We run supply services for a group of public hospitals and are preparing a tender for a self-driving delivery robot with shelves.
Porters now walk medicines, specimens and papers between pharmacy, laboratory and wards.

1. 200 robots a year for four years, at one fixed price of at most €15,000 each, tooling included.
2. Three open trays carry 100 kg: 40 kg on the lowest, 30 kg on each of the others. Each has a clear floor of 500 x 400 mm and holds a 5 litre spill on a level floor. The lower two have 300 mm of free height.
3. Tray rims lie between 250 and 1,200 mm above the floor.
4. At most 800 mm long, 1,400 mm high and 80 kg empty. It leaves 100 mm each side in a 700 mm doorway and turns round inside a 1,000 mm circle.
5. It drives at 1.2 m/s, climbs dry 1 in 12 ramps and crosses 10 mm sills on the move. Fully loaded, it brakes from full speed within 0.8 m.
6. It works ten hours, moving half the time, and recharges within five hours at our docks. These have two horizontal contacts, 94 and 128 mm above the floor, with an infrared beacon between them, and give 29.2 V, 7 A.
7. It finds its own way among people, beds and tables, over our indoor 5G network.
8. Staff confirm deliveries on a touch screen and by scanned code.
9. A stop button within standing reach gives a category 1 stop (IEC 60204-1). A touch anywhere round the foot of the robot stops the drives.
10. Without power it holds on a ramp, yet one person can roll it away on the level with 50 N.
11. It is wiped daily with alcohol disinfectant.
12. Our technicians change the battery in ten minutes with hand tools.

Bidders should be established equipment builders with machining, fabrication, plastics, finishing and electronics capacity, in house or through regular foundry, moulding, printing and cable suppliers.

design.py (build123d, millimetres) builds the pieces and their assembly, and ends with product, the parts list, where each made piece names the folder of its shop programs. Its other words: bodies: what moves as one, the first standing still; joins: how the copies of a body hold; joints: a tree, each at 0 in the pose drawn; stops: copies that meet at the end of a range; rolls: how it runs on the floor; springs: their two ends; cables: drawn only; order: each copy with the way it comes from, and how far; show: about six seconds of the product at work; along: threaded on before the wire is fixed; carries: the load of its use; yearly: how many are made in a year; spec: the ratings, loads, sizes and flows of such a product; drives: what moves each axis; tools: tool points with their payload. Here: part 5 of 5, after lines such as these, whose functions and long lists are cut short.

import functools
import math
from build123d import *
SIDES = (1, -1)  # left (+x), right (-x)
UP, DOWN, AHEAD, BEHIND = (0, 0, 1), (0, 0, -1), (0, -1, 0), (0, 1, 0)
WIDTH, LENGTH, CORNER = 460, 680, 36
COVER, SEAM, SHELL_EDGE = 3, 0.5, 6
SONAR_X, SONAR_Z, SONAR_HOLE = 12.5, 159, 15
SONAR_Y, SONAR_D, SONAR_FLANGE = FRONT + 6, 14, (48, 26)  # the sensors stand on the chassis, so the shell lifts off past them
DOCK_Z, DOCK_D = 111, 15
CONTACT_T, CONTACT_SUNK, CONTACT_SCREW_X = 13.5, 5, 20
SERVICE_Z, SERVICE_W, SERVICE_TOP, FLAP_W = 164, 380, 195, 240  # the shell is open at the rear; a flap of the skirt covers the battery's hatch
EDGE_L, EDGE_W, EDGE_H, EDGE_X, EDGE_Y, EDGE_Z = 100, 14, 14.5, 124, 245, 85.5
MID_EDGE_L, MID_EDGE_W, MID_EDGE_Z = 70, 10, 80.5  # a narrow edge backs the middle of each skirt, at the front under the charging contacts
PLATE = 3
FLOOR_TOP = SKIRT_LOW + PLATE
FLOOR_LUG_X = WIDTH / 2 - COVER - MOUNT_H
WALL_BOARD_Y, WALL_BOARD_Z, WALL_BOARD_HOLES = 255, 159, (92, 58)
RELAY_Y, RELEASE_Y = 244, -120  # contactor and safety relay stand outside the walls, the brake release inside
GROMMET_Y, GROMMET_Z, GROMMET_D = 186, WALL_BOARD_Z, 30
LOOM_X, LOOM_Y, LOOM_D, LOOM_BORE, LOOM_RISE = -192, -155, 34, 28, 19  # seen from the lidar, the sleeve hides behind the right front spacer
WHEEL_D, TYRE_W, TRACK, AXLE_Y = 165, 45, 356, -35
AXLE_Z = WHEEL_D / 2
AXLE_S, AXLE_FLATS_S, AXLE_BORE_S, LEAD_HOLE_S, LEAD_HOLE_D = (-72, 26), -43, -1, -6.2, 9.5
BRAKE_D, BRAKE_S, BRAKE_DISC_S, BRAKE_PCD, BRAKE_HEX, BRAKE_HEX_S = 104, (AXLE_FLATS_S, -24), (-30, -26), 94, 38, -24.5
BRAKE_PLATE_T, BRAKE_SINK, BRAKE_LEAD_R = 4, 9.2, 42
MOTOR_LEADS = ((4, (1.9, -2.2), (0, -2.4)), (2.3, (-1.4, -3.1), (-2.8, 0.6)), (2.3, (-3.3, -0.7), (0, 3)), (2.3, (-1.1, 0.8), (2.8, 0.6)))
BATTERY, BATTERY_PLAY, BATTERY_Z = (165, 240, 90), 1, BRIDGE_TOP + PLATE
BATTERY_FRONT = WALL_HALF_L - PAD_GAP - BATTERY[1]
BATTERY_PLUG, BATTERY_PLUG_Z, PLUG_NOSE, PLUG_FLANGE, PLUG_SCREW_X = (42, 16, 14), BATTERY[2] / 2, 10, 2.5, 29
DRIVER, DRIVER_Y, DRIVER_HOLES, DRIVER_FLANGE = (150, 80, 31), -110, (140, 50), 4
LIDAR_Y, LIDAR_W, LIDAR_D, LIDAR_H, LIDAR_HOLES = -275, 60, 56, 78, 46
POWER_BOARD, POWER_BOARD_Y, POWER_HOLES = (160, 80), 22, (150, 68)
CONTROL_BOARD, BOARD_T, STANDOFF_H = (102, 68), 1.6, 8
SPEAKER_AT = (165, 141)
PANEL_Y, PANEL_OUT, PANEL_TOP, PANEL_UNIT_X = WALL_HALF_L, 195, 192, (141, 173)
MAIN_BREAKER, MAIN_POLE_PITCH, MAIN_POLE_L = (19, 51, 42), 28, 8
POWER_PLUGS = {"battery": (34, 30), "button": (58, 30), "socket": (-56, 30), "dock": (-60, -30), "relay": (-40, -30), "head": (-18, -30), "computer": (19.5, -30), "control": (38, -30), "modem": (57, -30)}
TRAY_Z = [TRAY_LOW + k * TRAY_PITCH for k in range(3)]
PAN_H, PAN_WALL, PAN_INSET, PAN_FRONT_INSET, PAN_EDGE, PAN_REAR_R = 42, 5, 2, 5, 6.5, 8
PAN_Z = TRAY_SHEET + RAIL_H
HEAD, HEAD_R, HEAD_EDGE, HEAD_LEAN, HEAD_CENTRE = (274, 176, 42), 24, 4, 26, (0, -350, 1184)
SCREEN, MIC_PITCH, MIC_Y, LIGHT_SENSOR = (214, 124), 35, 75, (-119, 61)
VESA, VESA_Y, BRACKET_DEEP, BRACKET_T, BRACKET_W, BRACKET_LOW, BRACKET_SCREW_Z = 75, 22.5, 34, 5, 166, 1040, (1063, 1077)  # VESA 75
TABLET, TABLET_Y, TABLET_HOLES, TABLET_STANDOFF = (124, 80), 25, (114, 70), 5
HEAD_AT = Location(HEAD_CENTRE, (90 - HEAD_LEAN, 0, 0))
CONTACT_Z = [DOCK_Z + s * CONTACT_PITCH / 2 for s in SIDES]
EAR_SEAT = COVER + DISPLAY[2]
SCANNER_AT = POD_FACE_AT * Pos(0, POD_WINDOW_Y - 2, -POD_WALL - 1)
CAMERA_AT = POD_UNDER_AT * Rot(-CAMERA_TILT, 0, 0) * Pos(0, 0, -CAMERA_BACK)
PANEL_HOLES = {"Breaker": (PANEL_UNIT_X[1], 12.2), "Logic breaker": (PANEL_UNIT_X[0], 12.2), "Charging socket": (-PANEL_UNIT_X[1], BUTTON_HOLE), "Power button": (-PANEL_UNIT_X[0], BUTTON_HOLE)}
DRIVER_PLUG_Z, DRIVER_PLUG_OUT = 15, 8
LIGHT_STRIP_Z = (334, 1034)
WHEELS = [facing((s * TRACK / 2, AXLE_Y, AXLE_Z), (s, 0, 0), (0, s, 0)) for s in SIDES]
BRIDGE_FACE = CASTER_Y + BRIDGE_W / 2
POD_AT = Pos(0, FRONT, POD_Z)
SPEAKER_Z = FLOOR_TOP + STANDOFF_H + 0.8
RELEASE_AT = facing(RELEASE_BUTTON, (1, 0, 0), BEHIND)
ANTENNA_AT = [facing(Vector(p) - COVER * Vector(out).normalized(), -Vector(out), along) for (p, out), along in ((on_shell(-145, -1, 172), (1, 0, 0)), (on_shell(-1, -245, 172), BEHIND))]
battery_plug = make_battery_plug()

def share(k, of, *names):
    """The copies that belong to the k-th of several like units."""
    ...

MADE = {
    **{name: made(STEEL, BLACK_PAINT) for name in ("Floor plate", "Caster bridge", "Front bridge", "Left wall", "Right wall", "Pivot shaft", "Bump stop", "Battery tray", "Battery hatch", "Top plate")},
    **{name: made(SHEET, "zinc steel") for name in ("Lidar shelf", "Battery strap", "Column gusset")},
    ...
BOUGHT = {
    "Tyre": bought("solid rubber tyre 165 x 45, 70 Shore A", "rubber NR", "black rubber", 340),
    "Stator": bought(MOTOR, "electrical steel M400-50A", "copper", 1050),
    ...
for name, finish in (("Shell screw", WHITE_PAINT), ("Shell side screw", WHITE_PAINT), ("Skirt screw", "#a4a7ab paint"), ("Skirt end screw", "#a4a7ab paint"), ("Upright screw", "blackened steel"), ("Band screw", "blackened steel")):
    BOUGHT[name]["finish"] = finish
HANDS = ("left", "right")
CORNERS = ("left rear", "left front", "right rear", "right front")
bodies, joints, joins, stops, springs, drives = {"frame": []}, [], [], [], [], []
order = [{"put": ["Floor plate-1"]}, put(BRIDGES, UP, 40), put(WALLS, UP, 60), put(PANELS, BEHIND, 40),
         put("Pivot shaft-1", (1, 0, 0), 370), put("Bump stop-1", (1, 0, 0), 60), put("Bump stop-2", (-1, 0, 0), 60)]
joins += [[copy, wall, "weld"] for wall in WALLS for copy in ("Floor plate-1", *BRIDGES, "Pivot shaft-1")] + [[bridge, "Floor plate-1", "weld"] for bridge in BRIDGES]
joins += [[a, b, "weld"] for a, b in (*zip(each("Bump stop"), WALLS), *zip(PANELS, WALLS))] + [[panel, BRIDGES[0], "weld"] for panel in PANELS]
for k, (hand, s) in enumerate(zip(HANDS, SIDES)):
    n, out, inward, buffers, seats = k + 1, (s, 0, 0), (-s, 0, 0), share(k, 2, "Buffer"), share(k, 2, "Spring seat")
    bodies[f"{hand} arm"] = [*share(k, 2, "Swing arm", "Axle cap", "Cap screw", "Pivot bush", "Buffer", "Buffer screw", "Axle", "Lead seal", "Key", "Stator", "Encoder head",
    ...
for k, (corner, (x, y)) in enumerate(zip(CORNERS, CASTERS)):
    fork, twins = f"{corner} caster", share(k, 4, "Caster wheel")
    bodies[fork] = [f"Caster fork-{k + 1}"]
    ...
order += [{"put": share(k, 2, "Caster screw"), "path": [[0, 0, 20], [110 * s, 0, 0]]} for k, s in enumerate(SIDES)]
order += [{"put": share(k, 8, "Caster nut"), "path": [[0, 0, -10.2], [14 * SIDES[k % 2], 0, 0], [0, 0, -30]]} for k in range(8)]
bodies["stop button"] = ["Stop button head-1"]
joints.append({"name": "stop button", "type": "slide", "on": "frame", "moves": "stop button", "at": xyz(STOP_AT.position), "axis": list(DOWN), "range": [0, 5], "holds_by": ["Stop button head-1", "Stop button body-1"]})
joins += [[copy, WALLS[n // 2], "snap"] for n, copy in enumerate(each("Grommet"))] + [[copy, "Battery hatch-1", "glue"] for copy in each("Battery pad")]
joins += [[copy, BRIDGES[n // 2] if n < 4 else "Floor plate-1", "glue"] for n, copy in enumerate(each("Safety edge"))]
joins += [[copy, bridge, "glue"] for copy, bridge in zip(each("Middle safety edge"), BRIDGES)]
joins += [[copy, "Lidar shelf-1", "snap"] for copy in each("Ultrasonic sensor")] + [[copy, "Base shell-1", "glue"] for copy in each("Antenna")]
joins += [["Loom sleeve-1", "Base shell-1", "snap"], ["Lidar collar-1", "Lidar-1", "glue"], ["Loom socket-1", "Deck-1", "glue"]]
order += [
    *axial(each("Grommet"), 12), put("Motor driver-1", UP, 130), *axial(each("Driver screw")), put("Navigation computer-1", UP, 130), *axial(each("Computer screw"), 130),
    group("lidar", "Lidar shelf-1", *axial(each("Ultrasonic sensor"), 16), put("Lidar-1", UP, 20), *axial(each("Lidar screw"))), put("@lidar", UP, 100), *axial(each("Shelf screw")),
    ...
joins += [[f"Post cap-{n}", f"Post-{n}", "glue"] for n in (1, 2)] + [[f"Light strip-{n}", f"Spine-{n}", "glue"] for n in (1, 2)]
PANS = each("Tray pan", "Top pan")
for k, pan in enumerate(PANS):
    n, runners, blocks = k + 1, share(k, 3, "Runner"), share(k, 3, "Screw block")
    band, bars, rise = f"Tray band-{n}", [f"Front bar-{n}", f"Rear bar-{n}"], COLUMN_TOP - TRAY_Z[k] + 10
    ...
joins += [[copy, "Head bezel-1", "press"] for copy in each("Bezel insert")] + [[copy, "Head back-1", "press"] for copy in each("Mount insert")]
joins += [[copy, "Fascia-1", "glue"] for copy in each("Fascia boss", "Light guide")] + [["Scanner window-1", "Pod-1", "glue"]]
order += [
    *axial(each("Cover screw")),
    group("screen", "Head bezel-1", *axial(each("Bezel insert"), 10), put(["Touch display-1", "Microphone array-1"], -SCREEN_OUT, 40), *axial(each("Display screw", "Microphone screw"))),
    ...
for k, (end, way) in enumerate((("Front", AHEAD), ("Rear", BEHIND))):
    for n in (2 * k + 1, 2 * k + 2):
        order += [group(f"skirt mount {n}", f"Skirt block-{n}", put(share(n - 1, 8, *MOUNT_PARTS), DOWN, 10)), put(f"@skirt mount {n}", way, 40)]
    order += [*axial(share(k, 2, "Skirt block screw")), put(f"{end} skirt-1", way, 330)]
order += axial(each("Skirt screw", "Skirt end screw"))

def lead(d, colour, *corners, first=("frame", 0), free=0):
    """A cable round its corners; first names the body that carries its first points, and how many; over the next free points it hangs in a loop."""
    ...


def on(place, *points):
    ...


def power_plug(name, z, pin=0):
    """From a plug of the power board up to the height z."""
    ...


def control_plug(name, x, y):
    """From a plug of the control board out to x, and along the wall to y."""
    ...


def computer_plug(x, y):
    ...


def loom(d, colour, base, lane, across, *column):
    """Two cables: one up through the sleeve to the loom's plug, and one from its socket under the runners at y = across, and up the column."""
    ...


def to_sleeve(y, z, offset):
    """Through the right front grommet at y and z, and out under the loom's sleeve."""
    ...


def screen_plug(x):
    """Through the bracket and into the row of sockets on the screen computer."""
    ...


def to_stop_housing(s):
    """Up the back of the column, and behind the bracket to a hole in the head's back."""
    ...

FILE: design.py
def driver_plug(x, z):
    """From the height z down into the driver's rear face."""
    face, level = DRIVER_Y + DRIVER[1] / 2 + DRIVER_PLUG_OUT, FLOOR_TOP + DRIVER_PLUG_Z
    return [(x, face + 18, z), (x, face + 18, level), (x, face, level)]


def battery_plug(x, y):
    return [(x, BATTERY_FRONT - PLATE - BATTERY_PLUG[2], PACK), (x, y, PACK)]


def rear_grommet(lane, z, x):
    """From a lane beside the battery out through the wall to x."""
    y = GROMMET_Y + (3 if abs(lane) == INNER else -3)
    return [(lane, y, z), (x, y, z)]


def logic_pole(side, z):
    x = PANEL_UNIT_X[0] + 8 * side
    return [(x, 290, SERVICE_Z - 8), (x, 290, z)]


def service_loop(y, step, z):
    """From the modem, to and fro: 300 of lead let the shell lift off and stand aside."""
    return [(-121.6, y, z), (-205, y, z), (-205, y + step, z), (-140, y + step, z), (-140, y + 2 * step, z), (-205, y + 2 * step, z)]


TABLET_TOP = BRACKET_T - BRACKET_DEEP + TABLET_STANDOFF + BOARD_T
INNER, OUTER, COLUMN_LANE, PACK = 89, 95, -326, BATTERY_Z + BATTERY_PLUG_Z  # two lanes run between the battery and each wall
UNDER, LEVEL, OVER = (GROMMET_Z + 8 * k for k in (-1, 0, 1))
MAIN_X, BUTTON_X, SOCKET_X = (PANEL_HOLES[name][0] for name in ("Breaker", "Power button", "Charging socket"))
POLE_Y, (LINE_Z, LOAD_Z) = PANEL_Y - PLATE - MAIN_BREAKER[2] - MAIN_POLE_L, (SERVICE_Z + e * MAIN_POLE_PITCH / 2 for e in SIDES)
RELAY_FRONT, TERMINAL_Y, PLUG_ROW = RELAY_Y - 22.5, 2 - BRIDGE_FACE, POWER_BOARD_Y + POWER_PLUGS["battery"][1]
EDGE_LEAD_X, EDGE_LEAD_Y, EDGE_LEAD_Z = FLOOR_LUG_X + 3, BRIDGE_FACE + 3, EDGE_Z - 4
BEHIND_BRACKET = (COVER - HEAD[2] - BRACKET_DEEP) / 2
cables = [
    # main and drive supply
    lead(4.5, "red", *battery_plug(15, 40), (INNER, 40, OVER), *rear_grommet(INNER, OVER, MAIN_X), (MAIN_X, 220, LINE_Z), (MAIN_X, POLE_Y, LINE_Z)),
    lead(4.5, "red", (MAIN_X, POLE_Y, LOAD_Z), (MAIN_X, POLE_Y - 11, LOAD_Z), (MAIN_X, RELAY_Y - 10, LEVEL), (157, RELAY_Y - 10, LEVEL)),
    lead(4.5, "red", (157, RELAY_Y + 10, LEVEL), (192, RELAY_Y + 10, LEVEL), *rear_grommet(INNER, LEVEL, 192)[::-1], (INNER, -44, LEVEL), *driver_plug(5, LEVEL)),
    lead(4.5, "black", battery_plug(-5, 0)[0], *driver_plug(-5, PACK)),
    # logic supply, power button and charging
    lead(4.5, "red", (MAIN_X, POLE_Y + 3, LOAD_Z - 5), (MAIN_X, POLE_Y + 3, 120), *logic_pole(1, 120)[::-1]),
    lead(3, "red", *power_plug("battery", 120, -2), (INNER, PLUG_ROW, 120), (INNER, 110, UNDER), *rear_grommet(INNER, UNDER, 133), (133, 216, 130), *logic_pole(-1, 130)[::-1]),
    lead(3, "black", *power_plug("battery", 108, 2), (36, 28, 108), *battery_plug(5, 28)[::-1]),
    lead(3, "grey", *power_plug("button", 104), (40, 64, 104), (-INNER, 64, 104), (-INNER, 64, UNDER), *rear_grommet(-INNER, UNDER, BUTTON_X), (BUTTON_X, 216, 130), (BUTTON_X, 279, 130),
         (BUTTON_X, 279, SERVICE_Z), (BUTTON_X, PANEL_Y - 28, SERVICE_Z)),
    lead(4, "black", *power_plug("socket", LEVEL), (-INNER, PLUG_ROW, LEVEL), *rear_grommet(-INNER, LEVEL, -202), (-202, 286, SERVICE_Z), (SOCKET_X, 286, SERVICE_Z), (SOCKET_X, PANEL_Y - 16, SERVICE_Z)),
    lead(3, "red", *power_plug("dock", CONTACT_Z[0], -2), (-62, -140, CONTACT_Z[0]), (-INNER, -190, CONTACT_Z[0]), (-INNER, TERMINAL_Y, CONTACT_Z[0]), (-23, TERMINAL_Y, CONTACT_Z[0])),
    lead(3, "black", *power_plug("dock", 120, 2), (-62, -140, 120), (-INNER, -190, 120), (-INNER, TERMINAL_Y, 120), (-CONTACT_SCREW_X, TERMINAL_Y, 120), (-CONTACT_SCREW_X, TERMINAL_Y, CONTACT_Z[1] + 3)),
    # stop circuit: relay supply, contactor coil, quick stop, stop button, rear and front safety edges
    lead(3, "yellow", *power_plug("relay", OVER, -2), (-INNER, 30, OVER), *rear_grommet(-INNER, OVER, -184), (-184, RELAY_Y - 10, LEVEL), (-171, RELAY_Y - 10, LEVEL)),
    lead(3, "yellow", (-126, RELAY_FRONT, LEVEL + 4), *rear_grommet(-OUTER, LEVEL + 4, -126)[::-1], (-OUTER, 130, LEVEL + 4), (-OUTER, 64, 186), (OUTER, 64, 186), (OUTER, 130, LEVEL + 4),
         *rear_grommet(OUTER, LEVEL + 4, 126), (126, RELAY_Y - 21, LEVEL + 4)),
    lead(3, "yellow", (-126, RELAY_FRONT, LEVEL - 4), *rear_grommet(-OUTER, LEVEL - 4, -126)[::-1], (-OUTER, 20, LEVEL - 4), *driver_plug(-54, LEVEL - 4)),
    *loom(4, "yellow", [(-116, RELAY_FRONT, 176), (-116, 170, 176), (-108, 130, 188), (-108, -126, 188), (LOOM_X - 7, -126, 188), (LOOM_X - 7, LOOM_Y, 188)],
          -12, -268, (-12, COLUMN_LANE, 980), *to_stop_housing(-1), (-33, -276, 1180), (-33, -256.5, 1180), (-19, -256.5, 1180)),
    lead(2.5, "yellow", (-171, RELAY_Y + 10, LEVEL), (-188, RELAY_Y + 10, LEVEL), (-188, RELAY_Y + 10, 110), (-188, 175, 110), (-EDGE_LEAD_X, 175, EDGE_LEAD_Z), (-EDGE_LEAD_X, EDGE_Y - EDGE_L / 2, EDGE_LEAD_Z)),
    lead(2.5, "yellow", (-108, RELAY_FRONT, 173), (-108, 160, 173), (-108, 120, 182), (-108, -135, 182), (-165, -135, 125), (-EDGE_LEAD_X, -180, EDGE_LEAD_Z), (-EDGE_LEAD_X, EDGE_L / 2 - EDGE_Y, EDGE_LEAD_Z)),
    # brake release: charging lead, battery to relay, the driver's brake outputs, button
    lead(2.5, "red", *power_plug("relay", LEVEL, 2), (-34, RELEASE_Y + 10, LEVEL), (-46, RELEASE_Y + 10, LEVEL)),
    lead(2.5, "red", (-46, RELEASE_Y - 10, LEVEL), (58, RELEASE_Y - 10, LEVEL)),
    lead(3, "white", (58, RELEASE_Y + 10, LEVEL), (44, RELEASE_Y + 10, LEVEL), *driver_plug(54, 145)),
    *loom(2.5, "white", [(72, RELEASE_Y - 14, 164.5), (72, -172, 164.5), *to_sleeve(-180, 164.5, 8)],
          14, -250, (14, COLUMN_LANE, 980), *to_stop_housing(1), *on(RELEASE_AT, (0, 0, -29), (0, 0, -18))),
    # 12 V and 5 V
    lead(4, "black", *power_plug("computer", 117), computer_plug(POWER_PLUGS["computer"][0], 0)[0]),
    lead(4, "black", *power_plug("control", 132), (38, -140, 132), (66, -183, 152), *control_plug("supply", 143, -183)[::-1]),
    *loom(4, "black", [*power_plug("head", 132), (-26, -145, 132), (-50, -166, LEVEL), *to_sleeve(-180, LEVEL, 3.5)], 9, -256, *screen_plug(9)),
    lead(3, "black", *power_plug("modem", 176), (-20, -192, 176), (-70, -192, 165), (-138, -192, 165), (-138, -219, 165), (-125.6, -219, 165)),
    # navigation computer: screen computer, lidar, driver, battery, control board, modem, speaker
    *loom(4.5, "blue", [*computer_plug(-56, -176), (-56, -176, 153), *to_sleeve(-182, 153, -1.5)], -4, -262, (-4, COLUMN_LANE, 1070), (-9, COLUMN_LANE, 1100), *screen_plug(-9)),
    lead(4, "grey", *computer_plug(0, -178), (0, -178, 146), (0, -205, 146), (0, -224, 164), (0, LIDAR_Y + LIDAR_W / 2 + 8, 164)),
    lead(3, "grey", computer_plug(-36, 0)[0], *driver_plug(-36, 117)),
    lead(3, "grey", *computer_plug(-15, -150), *battery_plug(-15, -100)[::-1]),
    lead(3, "grey", *computer_plug(30, -182), (30, -182, 152), (62, -190, 152), *control_plug("bus", 132, -190)[::-1]),
    lead(4, "grey", *computer_plug(-45, -181), (-45, -181, 157), (-70, -192, 157), (-142, -192, 157), (-142, -220, 157), (-125.6, -220, 157)),
    lead(3, "grey", *computer_plug(56, -150), (68, -100, 117), (68, 0, 117), (OUTER, 50, LEVEL - 4), *rear_grommet(OUTER, LEVEL - 4, SPEAKER_AT[0] + 3), (SPEAKER_AT[0] + 3, 172, 120), (SPEAKER_AT[0] + 3, 172, SPEAKER_Z + 21.5)),
    # antennas
    lead(1.2, "black", *service_loop(-268, -12, 169), (-205, -315, 169), (-145, -315, 172), *on(ANTENNA_AT[0], (0, 0, 1))),
    lead(1.2, "black", *service_loop(-256, 12, 169)[:-1], (-180, -232, 180), (-195, -245, 180), *on(ANTENNA_AT[1], (0, 0, 1))),
    # control board: ultrasonic sensors, docking receiver, light strips
    lead(2.5, "grey", *control_plug("right sonar", 134, -327), (80, -327, 174), (50, -309, 172), (10, -309, 172), (-SONAR_X, -309, SONAR_Z), (-SONAR_X, SONAR_Y + 12, SONAR_Z)),
    lead(2.5, "grey", *control_plug("left sonar", 134, -327), (80, -327, LEVEL), (50, -312, SONAR_Z), (SONAR_X, -312, SONAR_Z), (SONAR_X, SONAR_Y + 12, SONAR_Z)),
    lead(2.5, "grey", *control_plug("dock", 134, -327), (85, -327, 144), (55, -306, 126), (0, -306, DOCK_Z), (0, 3 - BRIDGE_FACE, DOCK_Z)),
    *loom(2.5, "white", [*control_plug("left light", 140, -183), (80, -183, 166), *to_sleeve(-186, 168, 11.5)], 82, -244, (82, COLUMN_LANE, 305), (79.5, COLUMN_LANE, 322), (79.5, COLUMN_LANE, LIGHT_STRIP_Z[0])),
    *loom(2.5, "white", [*control_plug("right light", 132, -190), (80, -190, 166), (-20, -187, 162), (LOOM_X - 11.5, -187, 162), (LOOM_X - 11.5, LOOM_Y, 162)],
          -82, -274, (-82, COLUMN_LANE, 305), (-79.5, COLUMN_LANE, 322), (-79.5, COLUMN_LANE, LIGHT_STRIP_Z[0])),
    # screen computer: display's flat cable, microphones, scanner, depth camera
    lead(1, "white", *on(HEAD_AT, (-52, 31, TABLET_TOP + 2), (-72, 31, TABLET_TOP + 2), (-72, 31, -EAR_SEAT))),
    lead(2, "black", *on(HEAD_AT, (0, 51, TABLET_TOP + 3), (0, MIC_Y, TABLET_TOP + 3), (0, MIC_Y, -EAR_SEAT - BOARD_T))),
    lead(3, "black", *on(POD_AT * SCANNER_AT, (9, -6, -18), (9, -6, -28)), (13, -332, 1054), (27, COLUMN_LANE, 1085), *screen_plug(27)),
    lead(3, "black", *on(POD_AT * CAMERA_AT, (-10, 0, -9), (-10, 0, -18)), (-13, -330, 1052), (-27, COLUMN_LANE, 1085), *screen_plug(-27)),
]
# The five safety edges behind each skirt are linked round its corners, and along the floor plate to the middle one.
for e in SIDES:
    y, inner, outer, end, z = e * EDGE_LEAD_Y, EDGE_X - EDGE_L / 2, EDGE_X + EDGE_L / 2, EDGE_Y + EDGE_L / 2, EDGE_LEAD_Z
    cables += [lead(2.5, "yellow", (s * inner, y, z), (s * (inner - 4), y, z), *[(s * x, y, FLOOR_TOP + 2) for x in (inner - 14, MID_EDGE_L / 2)]) for s in SIDES]
    cables += [lead(2.5, "yellow", (s * outer, y, z), (s * (outer + 9), y, z), (s * (outer + 9), y - e * 18, z), (s * EDGE_LEAD_X, y - e * 18, z), (s * EDGE_LEAD_X, e * end, z)) for s in SIDES]
# The leads of each motor leave through its axle and rise in an arch, the brake's runs over the swing arm, and all give with the arm.
DRIVER_SIDE = DRIVER_HOLES[0] / 2 - 1
BRAKE_LANE, BRAKE_LEAD_Z, RELAY_UNDER = 82, AXLE_Z + BRAKE_LEAD_R, WALL_BOARD_Z - 18
BRAKE_WAYS = ([(BRAKE_LANE, RELEASE_Y, RELAY_UNDER)], [(BRAKE_LANE - 10, RELEASE_Y, z) for z in (BRAKE_LEAD_Z, RELAY_UNDER)])
for hand, s, wheel, way in zip(HANDS, SIDES, WHEELS, BRAKE_WAYS):
    for k, (d, (u, v), seal) in enumerate(MOTOR_LEADS):
        aft = s * seal[0]
        turn, top, y, z = (95.5 - seal[1], 107 + aft, -6 - 2 * aft, 99 + aft) if k else (88, 112, 10, 86)
        inside = on(wheel, (u, 20, LEAD_HOLE_S - v), (u, v, LEAD_HOLE_S - v), (u, v, -26), (*seal, -56), (*seal, turn - TRACK / 2), (seal[0], top - AXLE_Z, turn - TRACK / 2))
        cables.append(lead(d, "black" if k else "grey", *inside, (s * turn, AXLE_Y - 35, top), (s * turn, DRIVER_Y + y, z), (s * DRIVER_SIDE, DRIVER_Y + y, z), first=(f"{hand} arm", 9), free=4))
    over = on(wheel, (0, BRAKE_LEAD_R, BRAKE_S[0]), (0, BRAKE_LEAD_R, BRAKE_LANE - TRACK / 2))
    cables.append(lead(3, "white", *over, (s * BRAKE_LANE, RELEASE_Y, BRAKE_LEAD_Z), *way, first=(f"{hand} arm", 2), free=1))


TRAY_LOADS = (40, 30, 30)  # kg


def swivels(angles):
    return {f"{corner} swivel": a for corner, a in zip(CORNERS, angles)}


product = {
    "name": "Three-tray hospital delivery robot",
    "yearly": 200,
    "pieces": {**{name: {"folder": name.lower().replace(" ", "_"), **entry} for name, entry in MADE.items()}, **BOUGHT},
    "bodies": bodies,
    "joins": joins,
    "joints": joints,
    "stops": stops,
    "springs": springs,
    "drives": drives,
    "tools": [{"on": pan, "at": [0, 0, z + PAN_Z + PAN_WALL], "payload_kg": kg} for pan, z, kg in zip(PANS, TRAY_Z, TRAY_LOADS)],
    "carries": [{"on": [pan], "newtons": round(9.81 * kg)} for pan, kg in zip(PANS, TRAY_LOADS)],
    "rolls": {"along": list(AHEAD), "wheels": [[f"{hand} drive", f"Tyre-{k + 1}"] for k, hand in enumerate(HANDS)]
              + [[f"{corner} caster {hand} roll", copy] for k, corner in enumerate(CORNERS) for hand, copy in zip(HANDS, share(k, 4, "Caster wheel"))]},
    "cables": cables,
    "order": order,
    "show": [{"light": True, "seconds": 0.5}, {"move": {"roll": -300}, "seconds": 1.5}, {"move": swivels((180, -180, -180, 180)), "seconds": 1},
             {"move": {"roll": 500}, "seconds": 3}],
    "spec": {"grams": 77000, "size": [WIDTH, None, 1262], "volts": 25.6, "watts": 65, "run_hours": 10},
}
